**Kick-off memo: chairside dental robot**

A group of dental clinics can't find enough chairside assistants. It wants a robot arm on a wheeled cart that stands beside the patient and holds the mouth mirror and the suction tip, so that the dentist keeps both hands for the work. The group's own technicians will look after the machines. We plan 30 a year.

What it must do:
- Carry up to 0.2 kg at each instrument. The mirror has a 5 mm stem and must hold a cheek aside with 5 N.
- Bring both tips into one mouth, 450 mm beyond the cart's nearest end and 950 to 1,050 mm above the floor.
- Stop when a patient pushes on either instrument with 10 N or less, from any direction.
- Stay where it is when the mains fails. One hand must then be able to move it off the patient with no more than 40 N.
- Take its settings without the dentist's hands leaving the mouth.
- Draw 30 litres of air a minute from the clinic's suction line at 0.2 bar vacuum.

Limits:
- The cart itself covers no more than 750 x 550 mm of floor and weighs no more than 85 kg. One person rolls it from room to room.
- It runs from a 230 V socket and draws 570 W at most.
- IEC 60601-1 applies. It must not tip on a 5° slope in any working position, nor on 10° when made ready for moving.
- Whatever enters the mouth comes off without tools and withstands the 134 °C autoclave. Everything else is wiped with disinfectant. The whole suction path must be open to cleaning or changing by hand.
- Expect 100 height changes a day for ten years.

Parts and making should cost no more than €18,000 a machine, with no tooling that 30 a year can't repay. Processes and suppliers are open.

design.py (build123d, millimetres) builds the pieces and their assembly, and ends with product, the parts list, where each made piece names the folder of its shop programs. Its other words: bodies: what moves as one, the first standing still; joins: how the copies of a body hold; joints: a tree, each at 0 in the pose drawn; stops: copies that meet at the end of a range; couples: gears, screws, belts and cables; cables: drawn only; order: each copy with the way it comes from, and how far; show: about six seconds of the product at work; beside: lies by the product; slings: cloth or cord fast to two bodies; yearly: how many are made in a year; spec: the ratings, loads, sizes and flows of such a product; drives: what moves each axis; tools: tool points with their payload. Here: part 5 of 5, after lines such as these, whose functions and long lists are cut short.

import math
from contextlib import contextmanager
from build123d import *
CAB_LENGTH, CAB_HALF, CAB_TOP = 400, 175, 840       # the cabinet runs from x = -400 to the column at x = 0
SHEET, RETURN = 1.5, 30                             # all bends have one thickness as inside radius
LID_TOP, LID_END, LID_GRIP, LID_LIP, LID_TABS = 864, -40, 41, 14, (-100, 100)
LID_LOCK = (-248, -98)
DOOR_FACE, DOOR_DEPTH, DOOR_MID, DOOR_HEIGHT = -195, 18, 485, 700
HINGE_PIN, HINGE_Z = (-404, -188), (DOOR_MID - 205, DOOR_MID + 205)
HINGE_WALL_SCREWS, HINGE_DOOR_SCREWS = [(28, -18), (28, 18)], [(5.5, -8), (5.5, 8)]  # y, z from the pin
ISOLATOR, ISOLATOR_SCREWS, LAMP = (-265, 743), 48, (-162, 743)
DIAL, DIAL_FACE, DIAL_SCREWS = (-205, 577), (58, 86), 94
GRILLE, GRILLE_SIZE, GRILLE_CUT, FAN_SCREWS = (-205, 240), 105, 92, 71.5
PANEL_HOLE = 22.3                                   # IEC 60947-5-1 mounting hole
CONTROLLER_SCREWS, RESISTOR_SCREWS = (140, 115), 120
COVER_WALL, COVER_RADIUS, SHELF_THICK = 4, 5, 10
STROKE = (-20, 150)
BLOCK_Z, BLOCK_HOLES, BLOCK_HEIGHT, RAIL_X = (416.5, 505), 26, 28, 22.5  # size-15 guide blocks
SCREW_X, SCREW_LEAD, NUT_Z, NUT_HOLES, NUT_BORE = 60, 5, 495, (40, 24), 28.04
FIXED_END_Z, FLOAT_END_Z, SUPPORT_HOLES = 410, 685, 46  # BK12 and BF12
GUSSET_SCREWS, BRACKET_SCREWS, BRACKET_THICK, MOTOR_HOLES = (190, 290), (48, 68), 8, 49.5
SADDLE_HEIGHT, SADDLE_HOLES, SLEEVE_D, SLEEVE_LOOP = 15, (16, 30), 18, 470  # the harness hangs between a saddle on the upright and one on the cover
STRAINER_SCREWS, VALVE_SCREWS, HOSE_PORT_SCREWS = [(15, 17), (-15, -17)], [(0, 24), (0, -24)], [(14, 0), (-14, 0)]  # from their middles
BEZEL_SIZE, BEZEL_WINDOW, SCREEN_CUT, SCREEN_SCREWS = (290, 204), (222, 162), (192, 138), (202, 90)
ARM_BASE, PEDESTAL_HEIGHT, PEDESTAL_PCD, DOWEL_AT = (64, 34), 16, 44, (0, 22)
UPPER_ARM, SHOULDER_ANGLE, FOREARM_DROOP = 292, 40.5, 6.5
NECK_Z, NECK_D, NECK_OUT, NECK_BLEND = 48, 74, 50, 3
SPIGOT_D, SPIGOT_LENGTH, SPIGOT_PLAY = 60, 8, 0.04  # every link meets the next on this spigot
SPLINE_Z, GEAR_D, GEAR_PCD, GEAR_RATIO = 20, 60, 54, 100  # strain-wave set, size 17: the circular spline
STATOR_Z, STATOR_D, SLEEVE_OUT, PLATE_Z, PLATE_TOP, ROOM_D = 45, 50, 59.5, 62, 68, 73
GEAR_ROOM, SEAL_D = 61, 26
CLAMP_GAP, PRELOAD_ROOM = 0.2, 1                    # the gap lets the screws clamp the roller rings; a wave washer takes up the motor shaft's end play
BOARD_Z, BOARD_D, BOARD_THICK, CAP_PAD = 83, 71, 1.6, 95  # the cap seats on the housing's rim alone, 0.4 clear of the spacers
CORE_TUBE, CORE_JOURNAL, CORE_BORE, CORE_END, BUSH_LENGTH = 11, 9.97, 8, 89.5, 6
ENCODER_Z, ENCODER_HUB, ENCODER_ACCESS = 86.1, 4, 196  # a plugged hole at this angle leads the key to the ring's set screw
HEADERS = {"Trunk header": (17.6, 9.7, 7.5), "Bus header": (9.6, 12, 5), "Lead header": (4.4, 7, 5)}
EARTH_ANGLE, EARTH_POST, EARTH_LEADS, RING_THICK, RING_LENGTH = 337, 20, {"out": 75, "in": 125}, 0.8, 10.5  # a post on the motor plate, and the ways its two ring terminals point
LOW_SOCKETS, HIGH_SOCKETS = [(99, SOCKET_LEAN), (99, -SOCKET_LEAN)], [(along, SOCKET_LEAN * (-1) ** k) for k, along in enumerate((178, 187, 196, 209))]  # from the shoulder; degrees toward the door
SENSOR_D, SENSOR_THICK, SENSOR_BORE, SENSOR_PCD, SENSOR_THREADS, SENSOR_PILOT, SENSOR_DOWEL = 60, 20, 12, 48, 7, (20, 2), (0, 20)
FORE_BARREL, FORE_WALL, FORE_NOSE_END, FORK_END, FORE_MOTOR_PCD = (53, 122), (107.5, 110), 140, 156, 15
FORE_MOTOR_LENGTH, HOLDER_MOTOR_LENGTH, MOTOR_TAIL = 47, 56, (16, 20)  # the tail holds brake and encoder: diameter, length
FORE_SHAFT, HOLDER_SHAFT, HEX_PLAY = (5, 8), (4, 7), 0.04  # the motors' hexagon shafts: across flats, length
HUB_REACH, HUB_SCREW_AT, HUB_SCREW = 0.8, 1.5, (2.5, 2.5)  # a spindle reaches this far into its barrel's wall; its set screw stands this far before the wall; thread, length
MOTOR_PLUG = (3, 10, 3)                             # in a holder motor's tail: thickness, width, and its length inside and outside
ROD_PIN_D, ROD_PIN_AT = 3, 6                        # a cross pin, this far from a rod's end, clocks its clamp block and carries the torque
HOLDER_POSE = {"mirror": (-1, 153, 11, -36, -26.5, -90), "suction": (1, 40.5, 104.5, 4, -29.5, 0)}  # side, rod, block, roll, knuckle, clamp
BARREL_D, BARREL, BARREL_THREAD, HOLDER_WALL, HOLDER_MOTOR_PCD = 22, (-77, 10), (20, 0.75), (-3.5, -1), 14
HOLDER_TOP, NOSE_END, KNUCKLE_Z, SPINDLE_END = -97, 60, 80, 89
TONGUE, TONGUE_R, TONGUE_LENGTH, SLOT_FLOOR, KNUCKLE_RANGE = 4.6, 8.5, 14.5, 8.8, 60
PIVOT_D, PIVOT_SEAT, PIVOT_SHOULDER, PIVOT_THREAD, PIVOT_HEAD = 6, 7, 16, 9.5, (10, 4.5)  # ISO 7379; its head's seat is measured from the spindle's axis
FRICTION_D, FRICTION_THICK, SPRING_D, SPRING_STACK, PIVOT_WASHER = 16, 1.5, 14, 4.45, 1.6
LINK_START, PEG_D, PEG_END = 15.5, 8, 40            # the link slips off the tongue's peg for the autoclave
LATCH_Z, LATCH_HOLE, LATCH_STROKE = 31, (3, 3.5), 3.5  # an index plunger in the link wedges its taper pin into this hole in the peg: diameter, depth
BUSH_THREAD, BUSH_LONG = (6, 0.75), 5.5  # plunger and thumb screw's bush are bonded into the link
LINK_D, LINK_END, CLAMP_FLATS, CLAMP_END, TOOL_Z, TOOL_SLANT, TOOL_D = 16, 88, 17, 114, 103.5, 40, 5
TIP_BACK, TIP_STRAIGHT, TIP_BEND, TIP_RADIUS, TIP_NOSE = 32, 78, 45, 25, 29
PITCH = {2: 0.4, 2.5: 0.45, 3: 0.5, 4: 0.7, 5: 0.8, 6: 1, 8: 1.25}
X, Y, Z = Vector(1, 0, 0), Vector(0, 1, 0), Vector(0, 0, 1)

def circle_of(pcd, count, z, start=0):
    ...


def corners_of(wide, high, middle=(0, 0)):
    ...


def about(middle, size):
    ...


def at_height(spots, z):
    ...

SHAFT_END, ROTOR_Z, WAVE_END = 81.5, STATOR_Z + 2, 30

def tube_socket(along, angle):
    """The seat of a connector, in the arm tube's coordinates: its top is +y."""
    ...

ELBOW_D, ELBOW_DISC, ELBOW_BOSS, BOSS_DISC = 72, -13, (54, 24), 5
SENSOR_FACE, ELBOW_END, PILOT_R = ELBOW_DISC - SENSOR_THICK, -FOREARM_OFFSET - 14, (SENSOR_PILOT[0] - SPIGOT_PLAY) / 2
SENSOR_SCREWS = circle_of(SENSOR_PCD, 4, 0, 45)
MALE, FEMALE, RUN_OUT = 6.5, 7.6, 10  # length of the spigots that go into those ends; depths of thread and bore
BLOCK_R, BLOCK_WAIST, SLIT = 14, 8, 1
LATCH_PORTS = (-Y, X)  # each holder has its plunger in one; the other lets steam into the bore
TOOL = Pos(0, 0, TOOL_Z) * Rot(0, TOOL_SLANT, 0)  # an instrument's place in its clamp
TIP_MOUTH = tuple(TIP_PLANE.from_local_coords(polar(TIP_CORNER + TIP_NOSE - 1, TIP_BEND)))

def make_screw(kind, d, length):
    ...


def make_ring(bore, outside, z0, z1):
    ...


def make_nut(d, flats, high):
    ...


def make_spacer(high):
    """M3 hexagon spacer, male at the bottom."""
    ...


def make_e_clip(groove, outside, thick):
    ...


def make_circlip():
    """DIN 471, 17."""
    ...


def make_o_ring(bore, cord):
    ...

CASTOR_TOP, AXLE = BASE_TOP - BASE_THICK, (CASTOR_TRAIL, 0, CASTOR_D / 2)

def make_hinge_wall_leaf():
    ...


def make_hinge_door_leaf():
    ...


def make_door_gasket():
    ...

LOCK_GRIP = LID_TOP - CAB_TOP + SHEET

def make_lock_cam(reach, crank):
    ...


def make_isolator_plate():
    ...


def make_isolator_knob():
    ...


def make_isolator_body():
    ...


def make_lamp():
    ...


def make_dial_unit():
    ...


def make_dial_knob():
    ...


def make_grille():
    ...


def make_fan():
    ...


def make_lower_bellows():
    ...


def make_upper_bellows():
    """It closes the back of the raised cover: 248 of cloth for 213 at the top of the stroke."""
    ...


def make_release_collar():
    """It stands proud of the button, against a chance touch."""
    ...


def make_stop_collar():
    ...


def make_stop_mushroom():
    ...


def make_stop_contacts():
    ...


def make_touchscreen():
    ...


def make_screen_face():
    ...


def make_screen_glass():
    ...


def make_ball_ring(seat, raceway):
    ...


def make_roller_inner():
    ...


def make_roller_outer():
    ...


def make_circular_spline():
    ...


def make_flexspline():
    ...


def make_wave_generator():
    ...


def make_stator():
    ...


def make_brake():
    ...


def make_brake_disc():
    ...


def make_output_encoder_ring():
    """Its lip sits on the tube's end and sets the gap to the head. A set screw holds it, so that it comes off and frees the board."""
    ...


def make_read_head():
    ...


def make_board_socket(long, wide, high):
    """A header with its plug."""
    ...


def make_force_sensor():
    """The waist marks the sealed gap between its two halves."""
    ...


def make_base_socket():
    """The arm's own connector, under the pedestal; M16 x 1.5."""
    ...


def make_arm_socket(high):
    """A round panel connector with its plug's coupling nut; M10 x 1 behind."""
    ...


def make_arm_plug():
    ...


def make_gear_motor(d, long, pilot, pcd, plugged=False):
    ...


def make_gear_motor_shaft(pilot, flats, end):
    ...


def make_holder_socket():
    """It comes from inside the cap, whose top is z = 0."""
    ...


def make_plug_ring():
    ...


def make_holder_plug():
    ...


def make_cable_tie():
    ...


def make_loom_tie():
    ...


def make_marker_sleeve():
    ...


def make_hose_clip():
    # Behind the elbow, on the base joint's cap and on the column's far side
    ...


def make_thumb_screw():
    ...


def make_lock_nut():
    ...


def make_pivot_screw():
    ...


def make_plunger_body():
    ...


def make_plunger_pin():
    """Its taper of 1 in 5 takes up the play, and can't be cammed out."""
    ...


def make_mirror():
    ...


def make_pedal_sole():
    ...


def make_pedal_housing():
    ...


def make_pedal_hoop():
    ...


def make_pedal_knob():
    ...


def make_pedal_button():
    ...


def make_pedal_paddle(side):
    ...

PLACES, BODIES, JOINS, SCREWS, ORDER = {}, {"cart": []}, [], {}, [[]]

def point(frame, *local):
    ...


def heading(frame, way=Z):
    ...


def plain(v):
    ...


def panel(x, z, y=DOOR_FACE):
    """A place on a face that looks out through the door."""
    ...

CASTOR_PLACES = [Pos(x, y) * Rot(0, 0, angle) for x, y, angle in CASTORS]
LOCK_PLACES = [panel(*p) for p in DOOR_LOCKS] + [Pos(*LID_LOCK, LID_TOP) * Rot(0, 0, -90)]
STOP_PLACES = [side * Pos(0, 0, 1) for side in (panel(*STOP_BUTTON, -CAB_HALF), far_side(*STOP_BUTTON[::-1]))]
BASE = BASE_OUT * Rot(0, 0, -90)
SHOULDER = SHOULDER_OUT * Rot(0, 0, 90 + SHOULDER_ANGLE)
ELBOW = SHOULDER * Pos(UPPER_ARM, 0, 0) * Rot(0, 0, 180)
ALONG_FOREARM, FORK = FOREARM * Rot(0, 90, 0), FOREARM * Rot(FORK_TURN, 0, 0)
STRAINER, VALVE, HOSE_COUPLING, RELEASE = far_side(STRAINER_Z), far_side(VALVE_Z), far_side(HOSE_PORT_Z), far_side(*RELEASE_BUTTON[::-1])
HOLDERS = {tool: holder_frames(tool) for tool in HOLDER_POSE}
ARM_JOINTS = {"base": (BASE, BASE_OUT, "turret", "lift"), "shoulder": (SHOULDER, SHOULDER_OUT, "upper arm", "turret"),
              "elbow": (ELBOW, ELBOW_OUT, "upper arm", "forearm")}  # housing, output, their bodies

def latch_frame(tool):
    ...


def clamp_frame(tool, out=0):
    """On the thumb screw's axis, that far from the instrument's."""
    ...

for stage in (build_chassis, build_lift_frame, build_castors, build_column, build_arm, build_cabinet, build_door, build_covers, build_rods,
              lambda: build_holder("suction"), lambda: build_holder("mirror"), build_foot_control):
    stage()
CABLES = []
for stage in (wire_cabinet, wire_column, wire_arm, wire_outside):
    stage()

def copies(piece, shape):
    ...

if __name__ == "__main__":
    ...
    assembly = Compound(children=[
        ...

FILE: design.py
        *copies("Door cam", make_lock_cam(56, LOCK_GRIP + DOOR_FACE + CAB_HALF - SHEET)),  # Door cam
        *copies("Door gasket", make_door_gasket()),  # Door gasket
        *copies("Hinge door leaf", make_hinge_door_leaf()),  # Hinge door leaf
        *copies("Hinge wall leaf", make_hinge_wall_leaf()),  # Hinge wall leaf
        *copies("Isolator plate", make_isolator_plate()),  # Isolator plate
        *copies("Isolator knob", make_isolator_knob()),  # Isolator knob
        *copies("Isolator body", make_isolator_body()),  # Isolator body
        *copies("Lamp", make_lamp()),  # Lamp
        *copies("Dial unit", make_dial_unit()),  # Dial unit
        *copies("Dial knob", make_dial_knob()),  # Dial knob
        *copies("Grille", make_grille()),  # Grille
        *copies("Fan", make_fan()),  # Fan
        *copies("Dowel", make_ring(0, 4, 0, 12)),  # Dowel
        *copies("Link dowel", make_ring(0, 4, 0, 10)),  # Link dowel
        *copies("Stop ring", make_ring(PANEL_HOLE, 50, -1, 0)),  # Stop ring
        *copies("Stop collar", make_stop_collar()),  # Stop collar
        *copies("Stop mushroom", make_stop_mushroom()),  # Stop mushroom
        *copies("Stop contacts", make_stop_contacts()),  # Stop contacts
        *copies("Release collar", make_release_collar()),  # Release collar
        *copies("Release button", make_ring(0, 23, 6, 11)),  # Release button
        *copies("Release contacts", make_stop_contacts()),  # Release contacts
        *copies("Lower bellows", make_lower_bellows()),  # Lower bellows
        *copies("Upper bellows", make_upper_bellows()),  # Upper bellows
        *copies("Touchscreen", make_touchscreen()),  # Touchscreen
        *copies("Screen face", make_screen_face()),  # Screen face
        *copies("Screen glass", make_screen_glass()),  # Screen glass
        *copies("Shaft seal", make_ring(18, SEAL_D, 0, 4)),  # Shaft seal
        *copies("Stator", make_stator()),  # Stator
        *copies("Rotor", make_ring(20, 30, 0, 12)),  # Rotor
        *copies("Bearing 6802 inner", make_ball_ring(15, 17.9)),  # Bearing 6802 inner
        *copies("Bearing 6802 outer", make_ball_ring(24, 17.94)),  # Bearing 6802 outer
        *copies("Bearing 6801 inner", make_ball_ring(12, 14.9)),  # Bearing 6801 inner
        *copies("Bearing 6801 outer", make_ball_ring(21, 14.94)),  # Bearing 6801 outer
        *copies("Bearing 688 inner", make_ball_ring(8, 10.6)),  # Bearing 688 inner
        *copies("Bearing 688 outer", make_ball_ring(16, 10.64)),  # Bearing 688 outer
        *copies("Tube bush", make_ring(10, 12.02, 0, BUSH_LENGTH)),  # Tube bush
        *copies("Circlip", make_circlip()),  # Circlip
        *copies("Long spacer", make_spacer(BOARD_Z - PLATE_TOP)),  # Long spacer
        *copies("Short spacer", make_spacer(10)),  # Short spacer
        *copies("Earth post", make_spacer(EARTH_POST)),  # Earth post
        *copies("Wave generator", make_wave_generator()),  # Wave generator
        *copies("Flexspline", make_flexspline()),  # Flexspline
        *copies("Circular spline", make_circular_spline()),  # Circular spline
        *copies("Roller ring inner", make_roller_inner()),  # Roller ring inner
        *copies("Roller ring outer", make_roller_outer()),  # Roller ring outer
        *copies("Output seal", make_o_ring(58, 1.5)),  # Output seal
        *copies("Brake", make_brake()),  # Brake
        *copies("Brake disc", make_brake_disc()),  # Brake disc
        *copies("Motor encoder ring", make_ring(14.93, 27, 0, 2.5)),  # Motor encoder ring
        *copies("Output encoder ring", make_output_encoder_ring()),  # Output encoder ring
        *copies("Preload washer", make_ring(19, 23.5, 0, PRELOAD_ROOM + 0.04)),  # Preload washer
        *copies("Read head", make_read_head()),  # Read head
        *copies("Trunk header", make_board_socket(*HEADERS["Trunk header"])),  # Trunk header
        *copies("Bus header", make_board_socket(*HEADERS["Bus header"])),  # Bus header
        *copies("Upright bus header", make_board_socket(12, 4.5, 8)),  # Upright bus header
        *copies("Board socket", make_board_socket(11, 4.4, 5)),  # Board socket
        *copies("Lead header", make_board_socket(*HEADERS["Lead header"])),  # Lead header
        *copies("Base socket", make_base_socket()),  # Base socket
        *copies("Neck band", make_ring(NECK_D - 0.8, NECK_D + 4, -7.4, -0.1)),  # Neck band
        *copies("Power trunk socket", make_arm_socket(24)),  # Power trunk socket
        *copies("Bus trunk socket", make_arm_socket(24)),  # Bus trunk socket
        *copies("Mirror socket", make_arm_socket(16)),  # Mirror socket
        *copies("Power socket", make_arm_socket(16)),  # Power socket
        *copies("Suction socket", make_arm_socket(16)),  # Suction socket
        *copies("Bus socket", make_arm_socket(16)),  # Bus socket
        *copies("Mirror plug", make_arm_plug()),  # Mirror plug
        *copies("Power plug", make_arm_plug()),  # Power plug
        *copies("Suction plug", make_arm_plug()),  # Suction plug
        *copies("Bus plug", make_arm_plug()),  # Bus plug
        *copies("Loom tie", make_loom_tie()),  # Loom tie
        *copies("Marker sleeve", make_marker_sleeve()),  # Marker sleeve
        *copies("Force sensor", make_force_sensor()),  # Force sensor
        *copies("Forearm motor", make_gear_motor(22, FORE_MOTOR_LENGTH, 10, FORE_MOTOR_PCD)),  # Forearm motor
        *copies("Forearm motor shaft", make_gear_motor_shaft(10, *FORE_SHAFT)),  # Forearm motor shaft
        *copies("Holder motor", make_gear_motor(19, HOLDER_MOTOR_LENGTH, 9, HOLDER_MOTOR_PCD, True)),  # Holder motor
        *copies("Holder motor shaft", make_gear_motor_shaft(9, *HOLDER_SHAFT)),  # Holder motor shaft
        *copies("Fork clip", make_e_clip(9, 18.5, 1.1)),  # Fork clip
        *copies("Holder clip", make_e_clip(7, 14, 0.9)),  # Holder clip
        *copies("Holder seal", make_ring(10, 16, 0, 4)),  # Holder seal
        *copies("Mirror holder socket", make_holder_socket()),  # Mirror holder socket
        *copies("Suction holder socket", make_holder_socket()),  # Suction holder socket
        *copies("Socket nut", make_nut(8, 13, 4)),  # Socket nut
        *copies("Motor plug", make_board_socket(*MOTOR_PLUG[:2], 2 * MOTOR_PLUG[2])),  # Motor plug
        *copies("Mirror plug ring", make_plug_ring()),  # Mirror plug ring
        *copies("Suction plug ring", make_plug_ring()),  # Suction plug ring
        *copies("Mirror holder plug", make_holder_plug()),  # Mirror holder plug
        *copies("Suction holder plug", make_holder_plug()),  # Suction holder plug
        *copies("Cable tie", make_cable_tie()),  # Cable tie
        *copies("Disc spring stack", make_ring(7.2, SPRING_D, 0, SPRING_STACK + 0.04)),  # Disc spring stack
        *copies("Pivot screw", make_pivot_screw()),  # Pivot screw
        *copies("Pivot washer", make_ring(6.4, 12, 0, PIVOT_WASHER)),  # Pivot washer
        *copies("Pivot nut", make_lock_nut()),  # Pivot nut
        *copies("Rod pin", make_ring(0, ROD_PIN_D, 0, 2 * BLOCK_WAIST)),  # Rod pin
        *copies("Plunger body", make_plunger_body()),  # Plunger body
        *copies("Plunger pin", make_plunger_pin()),  # Plunger pin
        *copies("Screw bush", make_ring(4, BUSH_THREAD[0], 0, BUSH_LONG)),  # Screw bush
        *copies("Hose clip", make_hose_clip()),  # Hose clip
        *copies("Thumb screw", make_thumb_screw()),  # Thumb screw
        *copies("Mirror", make_mirror()),  # Mirror
        *copies("Pedal sole", make_pedal_sole()),  # Pedal sole
        *copies("Pedal housing", make_pedal_housing()),  # Pedal housing
        *copies("Pedal hoop", make_pedal_hoop()),  # Pedal hoop
        *copies("Pedal knob", make_pedal_knob()),  # Pedal knob
        *copies("Pedal blue button", make_pedal_button()),  # Pedal blue button
        *copies("Pedal red button", make_pedal_button()),  # Pedal red button
        *copies("Pedal left paddle", make_pedal_paddle(1)),  # Pedal left paddle
        *copies("Pedal right paddle", make_pedal_paddle(-1)),  # Pedal right paddle
        *copies("Button screw M3x6", make_screw("Button", 3, 6)),  # Button screw M3x6
        *copies("Button screw M3x8", make_screw("Button", 3, 8)),  # Button screw M3x8
        *copies("Button screw M4x10", make_screw("Button", 4, 10)),  # Button screw M4x10
        *copies("Button screw M4x14", make_screw("Button", 4, 14)),  # Button screw M4x14
        *copies("Button screw M4x35", make_screw("Button", 4, 35)),  # Button screw M4x35
        *copies("Button screw M4x5", make_screw("Button", 4, 5)),  # Button screw M4x5
        *copies("Button screw M4x6", make_screw("Button", 4, 6)),  # Button screw M4x6
        *copies("Button screw M4x8", make_screw("Button", 4, 8)),  # Button screw M4x8
        *copies("Button screw M5x10", make_screw("Button", 5, 10)),  # Button screw M5x10
        *copies("Button screw M5x14", make_screw("Button", 5, 14)),  # Button screw M5x14
        *copies("Button screw M6x10", make_screw("Button", 6, 10)),  # Button screw M6x10
        *copies("Cap screw M2.5x12", make_screw("Cap", 2.5, 12)),  # Cap screw M2.5x12
        *copies("Cap screw M2.5x16", make_screw("Cap", 2.5, 16)),  # Cap screw M2.5x16
        *copies("Cap screw M2.5x8", make_screw("Cap", 2.5, 8)),  # Cap screw M2.5x8
        *copies("Cap screw M2x6", make_screw("Cap", 2, 6)),  # Cap screw M2x6
        *copies("Cap screw M3x10", make_screw("Cap", 3, 10)),  # Cap screw M3x10
        *copies("Cap screw M3x14", make_screw("Cap", 3, 14)),  # Cap screw M3x14
        *copies("Cap screw M3x4", make_screw("Cap", 3, 4)),  # Cap screw M3x4
        *copies("Cap screw M4x12", make_screw("Cap", 4, 12)),  # Cap screw M4x12
        *copies("Cap screw M4x16", make_screw("Cap", 4, 16)),  # Cap screw M4x16
        *copies("Cap screw M4x20", make_screw("Cap", 4, 20)),  # Cap screw M4x20
        *copies("Cap screw M4x30", make_screw("Cap", 4, 30)),  # Cap screw M4x30
        *copies("Cap screw M4x10", make_screw("Cap", 4, 10)),  # Cap screw M4x10
        *copies("Cap screw M4x6", make_screw("Cap", 4, 6)),  # Cap screw M4x6
        *copies("Cap screw M5x16", make_screw("Cap", 5, 16)),  # Cap screw M5x16
        *copies("Cap screw M5x20", make_screw("Cap", 5, 20)),  # Cap screw M5x20
        *copies("Cap screw M6x16", make_screw("Cap", 6, 16)),  # Cap screw M6x16
        *copies("Cap screw M6x20", make_screw("Cap", 6, 20)),  # Cap screw M6x20
        *copies("Cap screw M6x30", make_screw("Cap", 6, 30)),  # Cap screw M6x30
        *copies("Cap screw M6x40", make_screw("Cap", 6, 40)),  # Cap screw M6x40
        *copies("Cap screw M8x25", make_screw("Cap", 8, 25)),  # Cap screw M8x25
        *copies("Hexagon screw M8x12", make_screw("Hexagon", 8, 12)),  # Hexagon screw M8x12
        *copies("Pan screw M2x5", make_screw("Pan", 2, 5)),  # Pan screw M2x5
        *copies("Set screw M2.5x2.5", make_screw("Set", *HUB_SCREW)),  # Set screw M2.5x2.5
        *copies("Set screw M2.5x8", make_screw("Set", 2.5, 8)),  # Set screw M2.5x8
        *copies("Set screw M4x4", make_screw("Set", 4, 4)),  # Set screw M4x4
        *copies("Set screw M5x6", make_screw("Set", 5, 6)),  # Set screw M5x6
        *copies("Sunk screw M3x10", make_screw("Sunk", 3, 10)),  # Sunk screw M3x10
        *copies("Sunk screw M3x12", make_screw("Sunk", 3, 12)),  # Sunk screw M3x12
        *copies("Sunk screw M3x14", make_screw("Sunk", 3, 14)),  # Sunk screw M3x14
        *copies("Sunk screw M3x8", make_screw("Sunk", 3, 8)),  # Sunk screw M3x8
        *copies("Sunk screw M4x10", make_screw("Sunk", 4, 10)),  # Sunk screw M4x10
    ])


# ---------------------------------------------------------------- the product
def thread(d, start, way, length, pitch=None, male=False):
    return {"male": male, "d": d, "pitch": pitch or PITCH[d], "from": plain(start), "to": plain(Vector(start) + way * length)}


def barrel_thread(z, way, length, male=False):
    return thread(BARREL_THREAD[0], (0, 0, z), way, length, BARREL_THREAD[1], male)


def bush_thread(start, way, length, male=False):
    return thread(BUSH_THREAD[0], start, way, length, BUSH_THREAD[1], male)


def made(material, finish, threads=None):
    return {"material": material, "finish": finish, **({"threads": threads} if threads else {})}


def bought(what, finish, grams=None, threads=None, **more):
    return {"bought": what, "finish": finish, **({"grams": grams} if grams else {}), **({"threads": threads} if threads else {}), **more}


DC01, AL_SHEET, AL_BAR = "steel DC01", "aluminium 5052-H32", "aluminium 6061-T6"
SS303, SS304, SS316 = "stainless steel 303", "stainless steel 304", "stainless steel 316"
WHITE, SILVER, STEEL, RUBBER = "#f1f1f3 paint", "anodised aluminium", "stainless steel", "black rubber"
BLACK, GREY, SLATE, IVORY, RED, YELLOW = "#151518 plastic", "#b9b9c1 plastic", "#30333a plastic", "#e4e0d9 plastic", "#c4141e plastic", "#f2b92c plastic"
CASTOR, GUIDE, HINGE, LOCK = "twin-wheel swivel castor 100 with brake, 80 kg", "linear guide HGH15CA, rail 340", "screw-on cabinet hinge 60", "quarter-turn cam lock 22 mm"
BALL_SCREW, BK12, BF12 = "ball screw SFU1605 with nut", "support unit BK12, paired angular bearings with locknut", "support unit BF12, floating ball bearing"
LIFT_MOTOR = "brushless gear motor 24 V 30 W, 10:1, 0.85 Nm, with spring-applied brake and Hall sensors"
ISOLATOR_UNIT, DIAL_UNIT = "rotary isolator switch 2-pole 230 V 20 A, with detent", "brushless motor speed controller 24 V 4 A with friction dial"
STOP, TOUCHSCREEN = "emergency stop switch 40 mm, latching, two normally closed contacts 24 V 3 A", "touchscreen 7 inch 24 V 8 W"
FRAMELESS, BRAKE = "frameless brushless motor 50 x 16, 48 V 60 W, 0.4 Nm at 1.4 A, peak 0.7 Nm at 2.4 A", "spring-applied disc brake 24 V 5 W, 0.4 Nm"
REDUCER, ROLLER_RING = "strain wave reducer set size 17, hat type, 100:1, 24 Nm", "crossed-roller bearing RA5008"
ROLL_MOTOR_TAIL = "with spring-applied brake 24 V 1.5 W, battery-free multi-turn absolute encoder (SSI) and hexagon shaft"
FORE_MOTOR = f"planetary gear motor 22 mm 24 V 12 W, 439:1, 2.5 Nm at 0.5 A, peak 3.2 Nm, {ROLL_MOTOR_TAIL}"
HOLDER_MOTOR = f"planetary gear motor 19 mm 24 V 8 W, 406:1, 1.2 Nm at 0.32 A, peak 1.6 Nm, {ROLL_MOTOR_TAIL}"
CODINGS = {"Mirror": "8 poles, screened, 30 V 1.5 A", "Suction": "12 poles, screened, 30 V 1 A", "Power": "L-coded, with earth, 63 V 12 A", "Bus": "5 poles, 60 V 4 A"}  # no plug fits another's socket
STRAINER_UNIT = "suction solids strainer with pull-out basket, mesh 0.7, O-ring lid, hose barbs 6 mm, bore 4.5"
RELEASE_UNIT = "guarded push button 22 mm, spring return, one normally open and two normally closed contacts 24 V 3 A"
PLUNGER = "stainless index plunger M6 x 0.75 with a captive taper pin, spring 8 N, autoclavable"
FOOT_CONTROL = "dental foot switch 24 V with two paddles, three buttons and a rocker"

PIECES = {
    "Base plate": made("mild steel S235", WHITE),
    "Side foot": made("mild steel S235", WHITE),
    "Cabinet shell": made(DC01, WHITE),
    "Column wall": made(DC01, WHITE),
    "Cabinet floor": made(DC01, WHITE),
    "Cabinet roof": made(DC01, WHITE),
    "Roof tray": made("galvanised steel DX51D", "zinc steel"),
    "Lid": made(DC01, WHITE),
    "Door": made(DC01, WHITE),
    "Legend plate": made(AL_SHEET, SILVER),
    "Lamp plate": made(AL_SHEET, SILVER),
    "Back plate": made("galvanised steel DX51D", "zinc steel"),
    "Upright": made(AL_BAR, "aluminium"),
    "Gusset": made(AL_BAR, "aluminium"),
    "Motor bracket": made(AL_BAR, "aluminium"),
    "Nut housing": made(AL_BAR, "aluminium"),
    "Guide shim": made(SS304, STEEL),
    "Nut shim": made(SS304, STEEL),
    "Column cover": made(AL_SHEET, WHITE),
    "Cover rim": made(AL_SHEET, WHITE),
    "Arm shelf": made(AL_SHEET, WHITE),
    "Bellows frame": made(AL_SHEET, WHITE),
    "Bellows cap": made(AL_SHEET, WHITE),
    "Screen flange": made(AL_SHEET, WHITE),
    "Screen wedge": made(AL_SHEET, WHITE),
    "Screen bezel": made(AL_SHEET, WHITE),
    "Pedestal": made(AL_BAR, SILVER, [thread(16, (0, 0, -PEDESTAL_HEIGHT - 4), Z, PEDESTAL_HEIGHT + 4 - SPIGOT_LENGTH, 1.5)]),
    "Joint housing": made(AL_BAR, SILVER),
    "Joint cap": made(AL_BAR, SILVER),
    "Clamp ring": made(AL_BAR, SILVER),
    "Motor sleeve": made(AL_BAR, "aluminium"),
    "Motor plate": made(AL_BAR, SILVER),
    "Tube adapter": made(AL_BAR, SILVER),
    "Elbow flange": made(AL_BAR, SILVER),
    "Forearm boss": made(AL_BAR, SILVER),
    "Clamp block": made(AL_BAR, SILVER),
    "Arm tube": made(AL_BAR, SILVER, [thread(10, spot, -way, 3, 1) for spot, way in (tube_socket(*s) for s in LOW_SOCKETS + HIGH_SOCKETS)]),
    "Output flange": made("aluminium 7075-T6", "aluminium"),
    "Spline carrier": made("aluminium 7075-T6", "aluminium"),
    "Motor shaft": made("alloy steel 42CrMo4", "steel"),
    "Central tube": made(SS304, STEEL),
    "Drive board": made("FR4", "green plastic"),
    "Tool board": made("FR4", "green plastic"),
    "Forearm root": made(SS303, STEEL, [thread(24, (0, 0, FORE_BARREL[0] + MALE), -Z, 4.5, 1, True)]),
    "Forearm barrel": made(SS303, STEEL, [thread(24, (0, 0, FORE_BARREL[0] + 2), Z, FEMALE - 2, 1), thread(24, (0, 0, FORE_BARREL[1] - 2), -Z, FEMALE - 2, 1)]),
    "Forearm nose": made(SS303, STEEL, [thread(24, (0, 0, FORE_BARREL[1] - MALE), Z, 4.5, 1, True)]),
    "Fork spindle": made(SS303, STEEL),
    "Mirror rod": made(SS304, STEEL),
    "Suction rod": made(SS304, STEEL),
    "Holder cap": made(SS303, STEEL, [barrel_thread(BARREL[0] + MALE, -Z, 4.5, True)]),
    "Holder barrel": made(SS303, STEEL, [barrel_thread(BARREL[0] + 2, Z, FEMALE - 2), barrel_thread(BARREL[1] - 2, -Z, FEMALE - 2)]),
    "Holder nose": made(SS303, STEEL, [barrel_thread(BARREL[1] - MALE, Z, 4.5, True)]),
    "Holder spindle": made(SS303, STEEL),
    "Knuckle tongue": made(SS303, STEEL),
    "Friction washer": made("phosphor bronze", "bronze"),
    "Tool link": made("PPSU", "#cdbfa8 plastic", [bush_thread((0, -CLAMP_FLATS / 2, TOOL_Z), Y, BUSH_LONG + 1.2),
                                                  *(bush_thread(way * LINK_D / 2 + Z * LATCH_Z, -way, (LINK_D - PEG_D) / 2) for way in LATCH_PORTS)]),
    "Suction tip": made(SS316, STEEL),
    "Castor plate": bought(CASTOR, "zinc steel", 190),
    "Castor fork": bought(CASTOR, IVORY, 130),
    "Castor brake": bought(CASTOR, SLATE, 15),
    "Castor wheels": bought(CASTOR, SLATE, 240),
    "Castor cap": bought(CASTOR, IVORY, 12),
    "Strainer body": bought(STRAINER_UNIT, GREY, 20, material="PP"),
    "Strainer basket": bought(STRAINER_UNIT, IVORY, 10, material="PP"),
    "Hose coupling": bought("self-sealing quick coupling, flange mount, with hose barb 6 mm, bore 4.5", STEEL, 45),
    "Coupling screw": bought("slim knurled thumb screw M4 x 8, head 10 x 20", STEEL, 13, [thread(4, (0, 0, 0), -Z, 8, male=True)]),
    "Guide rail": bought(GUIDE, "steel", 490),
    "Guide block": bought(GUIDE, "steel", 180, [thread(4, (x, BLOCK_HEIGHT, z), -Y, 5) for x, z in corners_of(BLOCK_HOLES, BLOCK_HOLES)]),
    "Lift motor": bought(LIFT_MOTOR, BLACK, 1250, [thread(4, (x, y, 0), -Z, 10) for x, y in corners_of(MOTOR_HOLES, MOTOR_HOLES)]),
    "Lift motor shaft": bought(LIFT_MOTOR, "steel", 20),
    "Coupling": bought("jaw coupling 25 x 30, clamp hubs, bores 10", "aluminium", 30),
    "Ball screw": bought(BALL_SCREW, "steel", 470, [thread(12, (0, 0, FIXED_END_Z), -Z, 14, 1, True)]),
    "Ball nut": bought(BALL_SCREW, "steel", 220),
    "Buffer": bought("rubber buffer ring 28 x 18 x 10", RUBBER, 4, material="rubber NBR"),
    "Fixed support": bought(BK12, "blackened steel", 330),
    "Fixed support sleeve": bought(BK12, "steel", 70, [thread(12, (0, 0, 0), -Z, 12, 1)]),
    "Floating support": bought(BF12, "blackened steel", 270),
    "Floating support sleeve": bought(BF12, "steel", 20),
    "Limit switch": bought("inductive proximity switch 24 V, normally closed, range 4 mm on all metals", BLACK, 12),
    "Cable sleeve": bought("woven polyester cable sleeve 18", "#101012 fabric", 16, material="fabric"),
    "Saddle": bought("half saddle clip 18 with M4 inserts", BLACK, 12, [thread(4, (x, 0, 0), Z, 12) for x in SADDLE_HOLES], material="PA6"),
    "Pinch valve": bought("solenoid pinch valve 24 V 9 W for a 9 mm hose, normally closed, panel mount", BLACK, 350, [thread(4, (x, y, -COVER_WALL), -Z, 5) for x, y in VALVE_SCREWS]),
    "Clinch nut M3": bought("CLINCH M3", "zinc steel"),
    "Clinch nut M4": bought("CLINCH M4", "zinc steel"),
    "Legend nut": bought("ISO4032 M2", STEEL),
    "Standoff": bought("STANDOFF M5x16", "zinc steel"),
    "Earth stud": bought("STUD M4x10", "zinc steel"),
    "Earth nut": bought("ISO4032 M4", "zinc steel"),
    "Toothed washer M6": bought("toothed lock washer DIN 6798 A6.4", "zinc steel", 0.4),
    "Toothed washer M4": bought("toothed lock washer DIN 6798 A4.3", "zinc steel", 0.2),
    "Toothed washer M3": bought("toothed lock washer DIN 6798 A3.2", "zinc steel", 0.1),
    "Ring terminal": bought("crimp ring terminal DIN 46234 3-1", "tin", 0.5, material="copper"),
    "Cable clamp": bought("self-adhesive cable clamp, 6 ways", GREY, 7, material="PA6"),
    "Mains clamp": bought("double cable clamp for two 6.5 mm sheaths, M4", BLACK, 4, material="PA6"),
    "Clamp stud": bought("weld stud ISO 13918 PT M4 x 10", "steel", 1, [thread(4, (0, 0, 10), -Z, 10, male=True)]),
    "Clamp nut": bought("ISO4032 M4", "zinc steel"),
    "Lead bush": bought("nylon cable bush 9 x 7", BLACK, 0.2, material="PA6"),
    "Grommet": bought("rubber grommet 20 for a 25 hole", RUBBER, 3, material="rubber EPDM"),
    "Mains inlet": bought("IEC C14 inlet 250 V 6 A with medical filter and fuses", BLACK, 70),
    "Cable gland": bought("GLAND M16", GREY),
    "Gland nut": bought("ISO4035 M16x1.5", "zinc steel"),
    "DIN rail": bought("DIN rail 35 x 7.5", "zinc steel", 100),
    "End stop": bought("end stop for a 35 mm DIN rail, with screw clamp", GREY, 9),
    "Breaker": bought("circuit breaker 2-pole 230 V 6 A, DIN rail clip", IVORY, 220),
    "Safety relay": bought("two-channel safety relay 24 V with feedback loop and monitored reset, instant contacts and two contacts off-delayed by 0.2 s, DIN rail clip", YELLOW, 190),
    "Contactor": bought("safety contactor 20 A at 60 V DC, with mirror contact, coil 24 V, DIN rail clip", GREY, 360),
    "Terminal row": bought("terminal blocks 2.5 mm2, 12 ways with bridges, three with fuses 3.15 A, 2 A and 1 A, DIN rail clip", GREY, 130),
    "Drive breaker": bought("electronic circuit breaker 48 V 8 A, opens within 0.1 s from 8.8 A, DIN rail clip", SLATE, 70),
    "Fuse row": bought("fuse terminal blocks 24 V, 4 ways with a bridge, fuses 3.15 A, 1 A, 0.5 A and 2 A, DIN rail clip", GREY, 70),
    "Battery module": bought("DC UPS 24 V 2 A with charger, sealed lead battery 1.2 Ah and battery test, DIN rail clip", SLATE, 1500),
    "Drive supply": bought("medical power supply 230 V to 48 V 10 A 480 W, DIN rail clip", "aluminium", 1500),
    "Control supply": bought("medical power supply 230 V to 24 V 10 A 240 W, DIN rail clip", "aluminium", 1000),
    "Controller": bought("robot controller 24 V 30 W, CAN, with a brake chopper for a 48 V rail (on at 54 V)", "dark grey paint", 1100,
                         [thread(3, (x, y, 0), Z, 5) for x, y in corners_of(*CONTROLLER_SCREWS)]),
    "Brake resistor": bought("braking resistor 22 ohm 60 W", "aluminium", 170),
    "Lock housing": bought(LOCK, "chrome", 30, [thread(22, (0, 0, 0), -Z, 18, 1.5, True)]),
    "Lock insert": bought(LOCK, "chrome", 25, [thread(5, (0, 0, -LOCK_GRIP - 3), Z, 11)]),
    "Lock knob": bought(LOCK, "chrome", 45, [thread(5, (0, 0, -LOCK_GRIP - 3), Z, 11)]),
    "Panel nut": bought("panel nut M22 x 1.5", "zinc steel", 7, [thread(22, (0, 0, 0), Z, 4, 1.5)]),
    "Lid cam": bought("lock cam 38, flat", "zinc steel", 20),
    "Door cam": bought("lock cam 56, cranked", "zinc steel", 28),
    "Door gasket": bought("self-adhesive foam strip 12 x 3", RUBBER, 20, material="foam"),
    "Hinge door leaf": bought(HINGE, "blackened steel", 15, [thread(4, (4, y, z), -X, 6) for y, z in HINGE_DOOR_SCREWS]),
    "Hinge wall leaf": bought(HINGE, "blackened steel", 80),
    "Isolator plate": bought(ISOLATOR_UNIT, YELLOW, 30, [thread(4, (x, y, 0), Z, 8.2) for x, y in corners_of(ISOLATOR_SCREWS, ISOLATOR_SCREWS)]),
    "Isolator knob": bought(ISOLATOR_UNIT, RED, 30),
    "Isolator body": bought(ISOLATOR_UNIT, BLACK, 120),
    "Lamp": bought("LED pilot lamp 22 mm 24 V 0.5 W", YELLOW, 22, [thread(22, (0, 0, 0), -Z, 18, 1.5, True)]),
    "Dial unit": bought(DIAL_UNIT, BLACK, 280, [thread(3, (0, y, -SHEET), -Z, 5) for y in about(0, DIAL_SCREWS)]),
    "Dial knob": bought(DIAL_UNIT, BLACK, 5),
    "Grille": bought("snap-in filter grille 105 with mat", "#dedcd2 plastic", 60, [thread(4, (x, y, -12), Z, 11) for x, y in corners_of(FAN_SCREWS, FAN_SCREWS)],
                     material="ABS"),
    "Fan": bought("fan 80 x 25, 24 V 2 W", BLACK, 85),
    "Dowel": bought("ISO2338 4x12", "steel"),
    "Link dowel": bought("ISO2338 4x10", "steel"),
    "Stop ring": bought("emergency stop legend ring 50", YELLOW, 2),
    "Stop collar": bought(STOP, BLACK, 20, [thread(22, (0, 0, 0), -Z, 17, 1.5, True)]),
    "Stop mushroom": bought(STOP, RED, 12),
    "Stop contacts": bought(STOP, BLACK, 35, [thread(22, (0, 0, 0), -Z, 13, 1.5)]),
    "Release collar": bought(RELEASE_UNIT, BLACK, 15, [thread(22, (0, 0, 0), -Z, 16, 1.5, True)]),
    "Release button": bought(RELEASE_UNIT, YELLOW, 3),
    "Release contacts": bought(RELEASE_UNIT, BLACK, 35, [thread(22, (0, 0, 0), -Z, 13, 1.5)]),
    "Lower bellows": bought("three-sided way bellows, coated fabric, 13 folds", "#101012 fabric", 180, material="fabric"),
    "Upper bellows": bought("three-sided way bellows, coated fabric, 8 folds", "#101012 fabric", 90, material="fabric"),
    "Touchscreen": bought(TOUCHSCREEN, BLACK, 520, [thread(3, (x, y, 0), Z, 7) for x, y in corners_of(*SCREEN_SCREWS)]),
    "Screen face": bought(TOUCHSCREEN, "#dcdce8 plastic", 20),
    "Screen glass": bought(TOUCHSCREEN, "#aaaab6 plastic", 40),
    "Shaft seal": bought("shaft seal 18 x 26 x 4", RUBBER, 2, material="rubber NBR"),
    "Stator": bought(FRAMELESS, "copper", 70),
    "Rotor": bought(FRAMELESS, "steel", 30),
    "Bearing 6802 inner": bought("BEARING 6802", "steel"),
    "Bearing 6802 outer": bought("BEARING 6802", "steel"),
    "Bearing 6801 inner": bought("BEARING 6801", "steel"),
    "Bearing 6801 outer": bought("BEARING 6801", "steel"),
    "Bearing 688 inner": bought("BEARING 688", "steel"),
    "Bearing 688 outer": bought("BEARING 688", "steel"),
    "Tube bush": bought("plain bush 10 x 12 x 6, PTFE-lined", "bronze", 1.2, material="phosphor bronze"),
    "Circlip": bought("circlip DIN 471 17 x 1", "blackened steel", 0.8, material="spring steel", flexible=True),
    "Long spacer": bought("hexagon spacer M3 x 15, male-female", "brass", 3, [thread(3, (0, 0, 0), -Z, 6, male=True), thread(3, (0, 0, 15), -Z, 7)]),
    "Short spacer": bought("hexagon spacer M3 x 10, male-female", "brass", 2, [thread(3, (0, 0, 0), -Z, 6, male=True), thread(3, (0, 0, 10), -Z, 7)]),
    "Earth post": bought("hexagon spacer M3 x 20, male-female", "brass", 4, [thread(3, (0, 0, 0), -Z, 6, male=True), thread(3, (0, 0, EARTH_POST), -Z, 7)]),
    "Wave generator": bought(REDUCER, "steel", 55),
    "Flexspline": bought(REDUCER, "steel", 35),
    "Circular spline": bought(REDUCER, "steel", 60),
    "Roller ring inner": bought(ROLLER_RING, "steel", 42),
    "Roller ring outer": bought(ROLLER_RING, "steel", 38),
    "Output seal": bought("ORING 58x1.5", RUBBER, material="rubber NBR"),
    "Brake": bought(BRAKE, "blackened steel", 80),
    "Brake disc": bought(BRAKE, "steel", 10),
    "Motor encoder ring": bought("magnetic encoder ring 27 x 15 on a press-fit hub, incremental", "blackened steel", 6),
    "Output encoder ring": bought("magnetic encoder ring 27 x 10 on a hub, absolute, 19 bits", "blackened steel", 12,
                                  [thread(2.5, (13.5, 0, ENCODER_HUB / 2), -X, 8.5)]),
    "Preload washer": bought("wave spring washer 23.5 x 19, free height 1.8, 30 N at 1.0", "steel", 0.4),
    "Read head": bought("magnetic encoder read head 3.3 V, SSI", BLACK, 0.1),
    "Trunk header": bought("Micro-Fit 3.0 right-angle header with latching crimp plug, 2 ways, 600 V 8.5 A on 0.75 mm2", BLACK, 1.3),
    "Bus header": bought("JST PH side-entry header with crimp plug, 5 ways, 100 V 2 A", IVORY, 0.6),
    "Upright bus header": bought("JST PH top-entry header with crimp plug, 5 ways, 100 V 2 A", IVORY, 0.6),
    "Board socket": bought("keyed board connector with crimp plug, 8 ways, 50 V 1 A", IVORY, 0.6),
    "Lead header": bought("keyed board connector with crimp plug, 3 ways, 63 V 3 A", IVORY, 0.4),
    "Base socket": bought("round metal hybrid connector with plug, 2 poles and earth 63 V 10 A, 5 poles 2 A", "nickel", 45, [thread(16, (0, 0, 0), Z, 7, 1.5, True)]),
    "Neck band": bought("flat sealing band 73 x 7 x 2.5", RUBBER, 4, material="rubber EPDM"),
    **{f"{name} trunk socket": bought(f"round metal connector with plug, {CODINGS[name]}", "nickel", 16, [thread(10, (0, 0, 0), -Z, 5, 1, True)])
       for name in ("Power", "Bus")},
    **{f"{name} socket": bought(f"M12 connector, {coding}", "nickel", 12, [thread(10, (0, 0, 0), -Z, 5, 1, True)]) for name, coding in CODINGS.items()},
    **{f"{name} plug": bought(f"M12 connector, {coding}", BLACK, 8) for name, coding in CODINGS.items()},
    "Loom tie": bought("cable tie 3.6", BLACK, 0.4, material="PA6"),
    "Marker sleeve": bought("cable marker sleeve 5 x 18", "#c9cad6 plastic", 0.4, material="PVC"),
    "Force sensor": bought("six-axis force and torque sensor 60 x 20 with through hole, 400 N and 20 Nm in steps of 0.2 N and 0.01 Nm, CAN amplifier inside, 24 V 1 W", SILVER, 150,
                           [thread(4, s, way, SENSOR_THREADS) for z, way in ((SENSOR_FACE, Z), (ELBOW_DISC, -Z)) for s in at_height(SENSOR_SCREWS, z)]),
    "Forearm motor": bought(FORE_MOTOR, BLACK, 140, [thread(2, s, -Z, 4.5) for s in circle_of(FORE_MOTOR_PCD, 3, 0)]),
    "Forearm motor shaft": bought(FORE_MOTOR, "steel", 3),
    "Holder motor": bought(HOLDER_MOTOR, BLACK, 105, [thread(2, s, -Z, 4.5) for s in circle_of(HOLDER_MOTOR_PCD, 3, 0)]),
    "Holder motor shaft": bought(HOLDER_MOTOR, "steel", 2),
    "Fork clip": bought("DIN6799 9", "steel"),
    "Holder clip": bought("DIN6799 7", "steel"),
    "Holder seal": bought("shaft seal 10 x 16 x 4", RUBBER, 0.5, material="rubber FKM"),
    **{f"{name} holder socket": bought(f"M8 connector, rear-mounted socket with 60 mm leads, {CODINGS[name]}", "nickel", 5, [thread(8, (0, 0, -10.5), Z, 12, 1, True)])
       for name in ("Mirror", "Suction")},
    **{f"{name} plug ring": bought(f"M8 connector, angled, {CODINGS[name]}", "nickel", 3, [thread(8, (0, 0, -5), -Z, 6, 1)]) for name in ("Mirror", "Suction")},
    **{f"{name} holder plug": bought(f"M8 connector, angled, {CODINGS[name]}", BLACK, 7) for name in ("Mirror", "Suction")},
    "Socket nut": bought("ISO4035 M8x1", "nickel"),
    "Motor plug": bought("keyed crimp plug, 8 ways at 1 mm, 50 V 1 A", IVORY, 0.2),
    "Cable tie": bought("cable tie clip 3.6", BLACK, 1, material="PA6"),
    "Disc spring stack": bought("five disc springs DIN 2093 A 14 in series, 17-7 PH, free height 5.5, 700 N at 4.45", STEEL, 3.5, material="stainless spring steel 301"),

    "Pivot screw": bought("hardened shoulder screw ISO 7379 6 x 16, M5 x 9.5", STEEL, 7, [thread(5, (0, 0, -PIVOT_SHOULDER), -Z, PIVOT_THREAD, male=True)], material="stainless steel 420"),
    "Pivot washer": bought("ISO7089 M6", STEEL),
    "Pivot nut": bought("ISO7040 M5", STEEL),
    "Rod pin": bought("ISO2338 3x16", STEEL),
    "Plunger body": bought(PLUNGER, STEEL, 3, [bush_thread((0, 0, LINK_D / 2), -Z, (LINK_D - PEG_D) / 2 - 0.2, True)]),
    "Plunger pin": bought(PLUNGER, STEEL, 5),
    "Screw bush": bought("stainless thread insert M4 in M6 x 0.75, 5.5 long", STEEL, 0.7, [thread(4, (0, 0, 0), Z, BUSH_LONG), bush_thread((0, 0, 0), Z, BUSH_LONG, True)]),
    "Hose clip": bought("self-adhesive hose clip 9", GREY, 1, material="PA6"),
    "Thumb screw": bought("knurled thumb screw M4 x 10 with a soft plastic tip", STEEL, 7, [thread(4, (0, 0, 0), -Z, 10, male=True)]),
    "Mirror": bought("mouth mirror size 4 on a 5 mm stem with a retaining notch", "chrome", 16),
    "Pedal sole": bought(FOOT_CONTROL, "#55554f paint", 850),
    "Pedal housing": bought(FOOT_CONTROL, GREY, 380),
    "Pedal hoop": bought(FOOT_CONTROL, GREY, 90),
    "Pedal knob": bought(FOOT_CONTROL, "#a9b0b2 plastic", 60),
    "Pedal blue button": bought(FOOT_CONTROL, "#12a5e0 plastic", 10),
    "Pedal red button": bought(FOOT_CONTROL, RED, 10),
    "Pedal left paddle": bought(FOOT_CONTROL, GREY, 45),
    "Pedal right paddle": bought(FOOT_CONTROL, GREY, 45),
    **SCREWS}
for piece, entry in PIECES.items():
    if "bought" not in entry:
        entry["folder"] = piece.lower().replace(" ", "_")


def joint(name, kind, on, moves, frame, way=Z, **more):
    return {"name": name, "type": kind, "on": on, "moves": moves, "at": plain(frame.position), "axis": plain(heading(frame, way)), **more}


ELBOW_BEND = SHOULDER_ANGLE + FOREARM_DROOP
JOINTS = [
    joint("lift", "slide", "cart", "lift", Pos(SCREW_X, 0, NUT_Z), range=list(STROKE)),
    joint("lift screw", "hinge", "cart", "lift screw", Pos(SCREW_X, 0, FIXED_END_Z)),
    joint("base", "hinge", "lift", "turret", BASE, range=[-120, 120]),
    joint("shoulder", "hinge", "turret", "upper arm", SHOULDER, range=[-SHOULDER_ANGLE, 120 - SHOULDER_ANGLE]),
    joint("elbow", "hinge", "upper arm", "forearm", ELBOW, range=[ELBOW_BEND - 120, ELBOW_BEND + 120]),
    *[joint(f"{name} rotor", "hinge", fixed, f"{name} rotor", case * Pos(0, 0, ROTOR_Z)) for name, (case, _, fixed, _) in ARM_JOINTS.items()],
    joint("forearm roll", "hinge", "forearm", "fork", ALONG_FOREARM * Pos(0, 0, FORE_BARREL[1]), range=[-45, 45]),
    joint("door", "hinge", "cart", "door", Pos(*HINGE_PIN, DOOR_MID), -Z, range=[0, 180], after={"lock 1": 90, "lock 2": 90}, holds_by="hand"),
    joint("lid", "slide", "cart", "lid", Pos(*LID_LOCK, LID_TOP), range=[0, 60], after={"lock 3": 90}, comes_out=True, holds_by="hand"),
    # The door's locks are handed: the lower cam opens upward and the upper one downward, both away from the frame
    *[joint(f"lock {k}", "hinge", on, f"lock {k}", place, way, range=[0, 90], holds_by=[f"Lock housing-{k % 3 + 1}", BODIES[f"lock {k}"][0]])
      for k, on, place, way in zip((1, 2, 3), ("door", "door", "lid"), LOCK_PLACES, (Z, -Z, Z))],
    joint("isolator", "hinge", "door", "isolator knob", panel(*ISOLATOR), range=[0, 90], holds_by=["Isolator plate-1", "Isolator knob-1"]),
    joint("dial", "hinge", "door", "dial", panel(*DIAL), range=[-135, 135], holds_by=["Dial unit-1", "Dial knob-1"]),
    *[joint(f"stop button {k}", "slide", "lift", f"stop button {k}", place, -Z, range=[0, 4], holds_by=[f"Stop collar-{k}", f"Stop mushroom-{k}"])
      for k, place in enumerate(STOP_PLACES, 1)],
    joint("release button", "slide", "lift", "release button", RELEASE, -Z, range=[0, 4], holds_by=["Release collar-1", "Release button-1"]),
    joint("strainer", "slide", "lift", "strainer basket", STRAINER, range=[0, 40], comes_out=True, holds_by=["Strainer body-1", "Strainer basket-1"]),
    *[joint(f"castor {k}", "hinge", "cart", f"castor {k}", place * Pos(0, 0, CASTOR_TOP - 6)) for k, place in enumerate(CASTOR_PLACES, 1)],
    *[joint(f"wheels {k}", "hinge", f"castor {k}", f"wheels {k}", place * Pos(AXLE), Y) for k, place in enumerate(CASTOR_PLACES, 1)]]
STOPS = [{"joint": "lift", "at": at, "between": ["Ball nut-1", f"Buffer-{k}"]} for k, at in enumerate(STROKE, 1)]
COUPLES = [{"follows": "lift screw", "drive": "lift", "ratio": -360 / SCREW_LEAD, "between": ["Ball screw-1", "Ball nut-1"], "unit": True}]
DRIVES = [{"joint": "lift", "by": ["Lift motor-1", "Lift motor shaft-1"], "rated": 800, "peak": 1100, "speed": 25, "brake": True},
          {"joint": "forearm roll", "by": ["Forearm motor-1", "Forearm motor shaft-1"], "rated": 2.5, "peak": 3.2, "speed": 30, "brake": True}]
TOOLS, SUCTION = [], HOLDERS["suction"][4] * TOOL
for k, name in enumerate(ARM_JOINTS, 1):  # the flexspline is held, so the circular spline turns once in 101 turns
    COUPLES.append({"follows": f"{name} rotor", "drive": name, "ratio": (GEAR_RATIO + 1) * (1 if name == "elbow" else -1),
                    "between": [f"Wave generator-{k}", f"Circular spline-{k}"], "unit": True})
    DRIVES.append({"joint": name, "by": [f"Stator-{k}", f"Rotor-{k}"], "rated": 24, "peak": 52, "speed": 30, "brake": True})
for k, (tool, piece) in enumerate((("suction", "Suction tip-1"), ("mirror", "Mirror-1")), 1):
    _, barrel, _, link, clamp = HOLDERS[tool]
    bent = HOLDER_POSE[tool][4]
    # A knuckle can be set at any roll, but only turned aside does its tool clear the other over the whole range
    JOINTS += [joint(f"{tool} roll", "hinge", "fork", f"{tool} spindle", barrel * Pos(0, 0, NOSE_END / 2), range=[-90, 90]),
               joint(f"{tool} knuckle", "hinge", f"{tool} spindle", f"{tool} tongue", link, Y, range=[-KNUCKLE_RANGE - bent, KNUCKLE_RANGE - bent],
                     holds_by=[f"Friction washer-{2 * k}", f"Knuckle tongue-{k}"], after={f"{tool} roll": 90}),
               joint(f"{tool} link", "turn-slide", f"{tool} tongue", f"{tool} link", link * Pos(0, 0, LATCH_Z), range=[0, 30], comes_out=True,
                     holds_by=[f"Plunger pin-{k}", f"Knuckle tongue-{k}"], after={f"{tool} latch": LATCH_STROKE}),
               joint(f"{tool} latch", "slide", f"{tool} link", f"{tool} latch", latch_frame(tool), range=[0, LATCH_STROKE], holds_by=[f"Plunger body-{k}", f"Plunger pin-{k}"]),
               joint(f"{tool} thumb screw", "screw", f"{tool} link", f"{tool} thumb screw", clamp_frame(tool, CLAMP_FLATS / 2), pitch=PITCH[4], range=[0, 3600], comes_out=True),
               joint(f"{tool} clamp", "turn-slide", f"{tool} link", tool, clamp * TOOL, range=[0, 50], comes_out=True, holds_by=[f"Thumb screw-{k}", piece],
                     after={f"{tool} thumb screw": 720})]
    STOPS += [{"joint": f"{tool} knuckle", "at": side * KNUCKLE_RANGE - bent, "between": [f"Knuckle tongue-{k}", f"Holder spindle-{k}"]} for side in (-1, 1)]
    DRIVES.append({"joint": f"{tool} roll", "by": [f"Holder motor-{k}", f"Holder motor shaft-{k}"], "rated": 1.2, "peak": 1.6, "speed": 45, "brake": True})
    TOOLS.append({"on": piece, "at": plain(point(clamp * TOOL, *{"suction": TIP_MOUTH, "mirror": (-5, -4, 122)}[tool])), "payload_kg": 0.2})

product = {
    "name": "Chairside dental assistant robot",
    "yearly": 30,
    "pieces": PIECES,
    "bodies": BODIES,
    "joins": JOINS,
    "joints": JOINTS,
    "stops": STOPS,
    "couples": COUPLES,
    "drives": DRIVES,
    "tools": TOOLS,
    "slings": [["Lower bellows-1", "cart", "lift"], ["Upper bellows-1", "cart", "lift"], ["Cable sleeve-1", "cart", "lift"]],
    # Rails
    #   230 V 2.5 A: fused inlet, isolator, breaker, both supplies; to the door and back in two sheathed cables, clamped on both sides of the hinge
    #   48 V 10 A, drive supply, through both contactors and the 8 A electronic breaker, which opens below the supply's limit (terminals 0, 1): three arm joints at 1.4 A rated,
    #     2.4 A peak, and their brakes at 0.1 A: 7.5 A if all peaked at once, but the controller holds them to 6.5 A. The controller's chopper hangs on those terminals, and dumps what the joints feed back into the braking resistor
    #   24 V 10 A, control supply (terminal 4; 0 V on 5, 6 and 8), through the fuse row: controller with touchscreen and pinch valve 2.1 A (3.15 A fuse), safety relay and
    #     contactor coils 0.5 A (1 A), fan and lamp 0.1 A on 0.5 mm2 (0.5 A), battery module 1 A (2 A)
    #   24 V switched, from that supply through both contactors: lift 2 A (terminal 2, 3.15 A fuse); roll motors, their brakes and the force sensor 1.8 A at most (terminal 3, 2 A fuse)
    #   24 V release, battery module, live without mains (terminal 7, 1 A fuse): three arm brakes and their boards, 0.7 A, while the release button is held
    #   earth (terminals 9 to 11): inlet, studs on cabinet, door, tray and lid, base plate, supplies, arm shelf; a core of the power cable to each joint and the forearm;
    #     the thin cables' screens to the holders. All low-voltage rails have 0 V on earth, so a chafed core opens its fuse or breaker. The plastic links insulate the instruments from all this
    # What reaches what
    #   base, shoulder and elbow motors (2.4 A peak) and brakes: their own drive board, by the motor and brake leads; both encoders' heads sit on that board
    #   drive boards: power cable and bus cable (CAN, switched 24 V, release) through the sleeve to the base socket; thence three cores and the bus through the central tubes,
    #     and the two thick loops on the upper arm. A board pulses its 24 V brake from 48 V; without that rail the brake closes
    #   forearm motor, brake and encoder: tool board, by two quads through the elbow's tube. Holder motors, brakes and encoders: tool board, by the two thin black cables
    #     these three encoders count turns without power, so nothing is homed
    #   force sensor: the elbow board's first bus plug. It reads all three forces, less the forearm's weight. From 7 N in any direction, from a 7 N change while the mirror holds a cheek, or with a roll motor at its current
    #     limit, the controller stops every axis, the lift too, and trips the safety relay. 7 N put at most 2.2 Nm on the forearm roll and 1.5 Nm on a holder roll
    #   lift motor, its brake and Hall sensors: the dial unit, by the black cable through the lowest grommet; the dial unit: terminal 2 and controller, by two grey cables
    #   limit switches, foot control, touchscreen: controller inputs, a cable each. Fan and lamp: fuse row, two wires each. Pinch valve: a controller output, two wires through the sleeve
    #   all eight cables in the sleeve roll with every stroke of the lift: they are continuous-flex (drag-chain) types, laid side by side with no twist or ties between the saddles
    #   stop buttons: in series on two channels of the safety relay, by the yellow cable. Stop category 1 (IEC 60204-1): its instant contact has the controller halt every axis
    #     and close the brakes while the motors still hold. After 0.2 s each channel drops one contactor; either cuts both motor rails, and keeps all seven brakes closed
    #     the relay resets from the touchscreen, and only if both mirror contacts have closed
    #   release button (IEC 60601-1, 9.2.5): it opens both stop channels, and puts the battery on the bus's fifth core, which lifts the three arm brakes with no controller.
    #     The boards then short their motors as dampers, and one hand lifts the forearm off the patient with about 30 N. Each link also comes off by its plunger, with no tool
    # The arm's ranges are each joint's own; the controller keeps the tools clear of screen, cart and cables, and the upper arm 15 degrees or more above level when it is turned sideways over the column's top
    # The cart is moved with the lift down and the arm drawn in, and bears the no-pushing sign of IEC 60601-1 (ISO 7010 P017) on both sides
    "cables": CABLES,
    "order": ORDER[0],
    "beside": [name for name in BODIES["cart"] if name.startswith("Pedal")],
    "show": [{"move": {"lift": 100, "shoulder": 15, "elbow": 5}, "seconds": 1.4},
             {"move": {"base": -45}, "seconds": 1},
             {"move": {"lift": 40, "shoulder": -15, "elbow": 20, "forearm roll": 15}, "seconds": 1.2},
             {"move": {"mirror roll": -50, "suction roll": -35, "forearm roll": -10}, "seconds": 1},
             {"move": {"lift": 0, "base": 0, "shoulder": 0, "elbow": 0, "forearm roll": 0, "mirror roll": 0, "suction roll": 0}, "seconds": 1.6}],
    "spec": {"grams": 68700, "volts": 230, "watts": 570, "loads": [{"on": "Mirror-1", "newtons": 5, "way": [0, 1, 0]}],  # it holds a cheek aside
             "flows": [{"of": "air", "bar": 0.2, "bore": 3.5, "in": plain(point(SUCTION, *TIP_MOUTH)), "out": plain(point(SUCTION, 0, 0, 1 - TIP_BACK))}]},
}
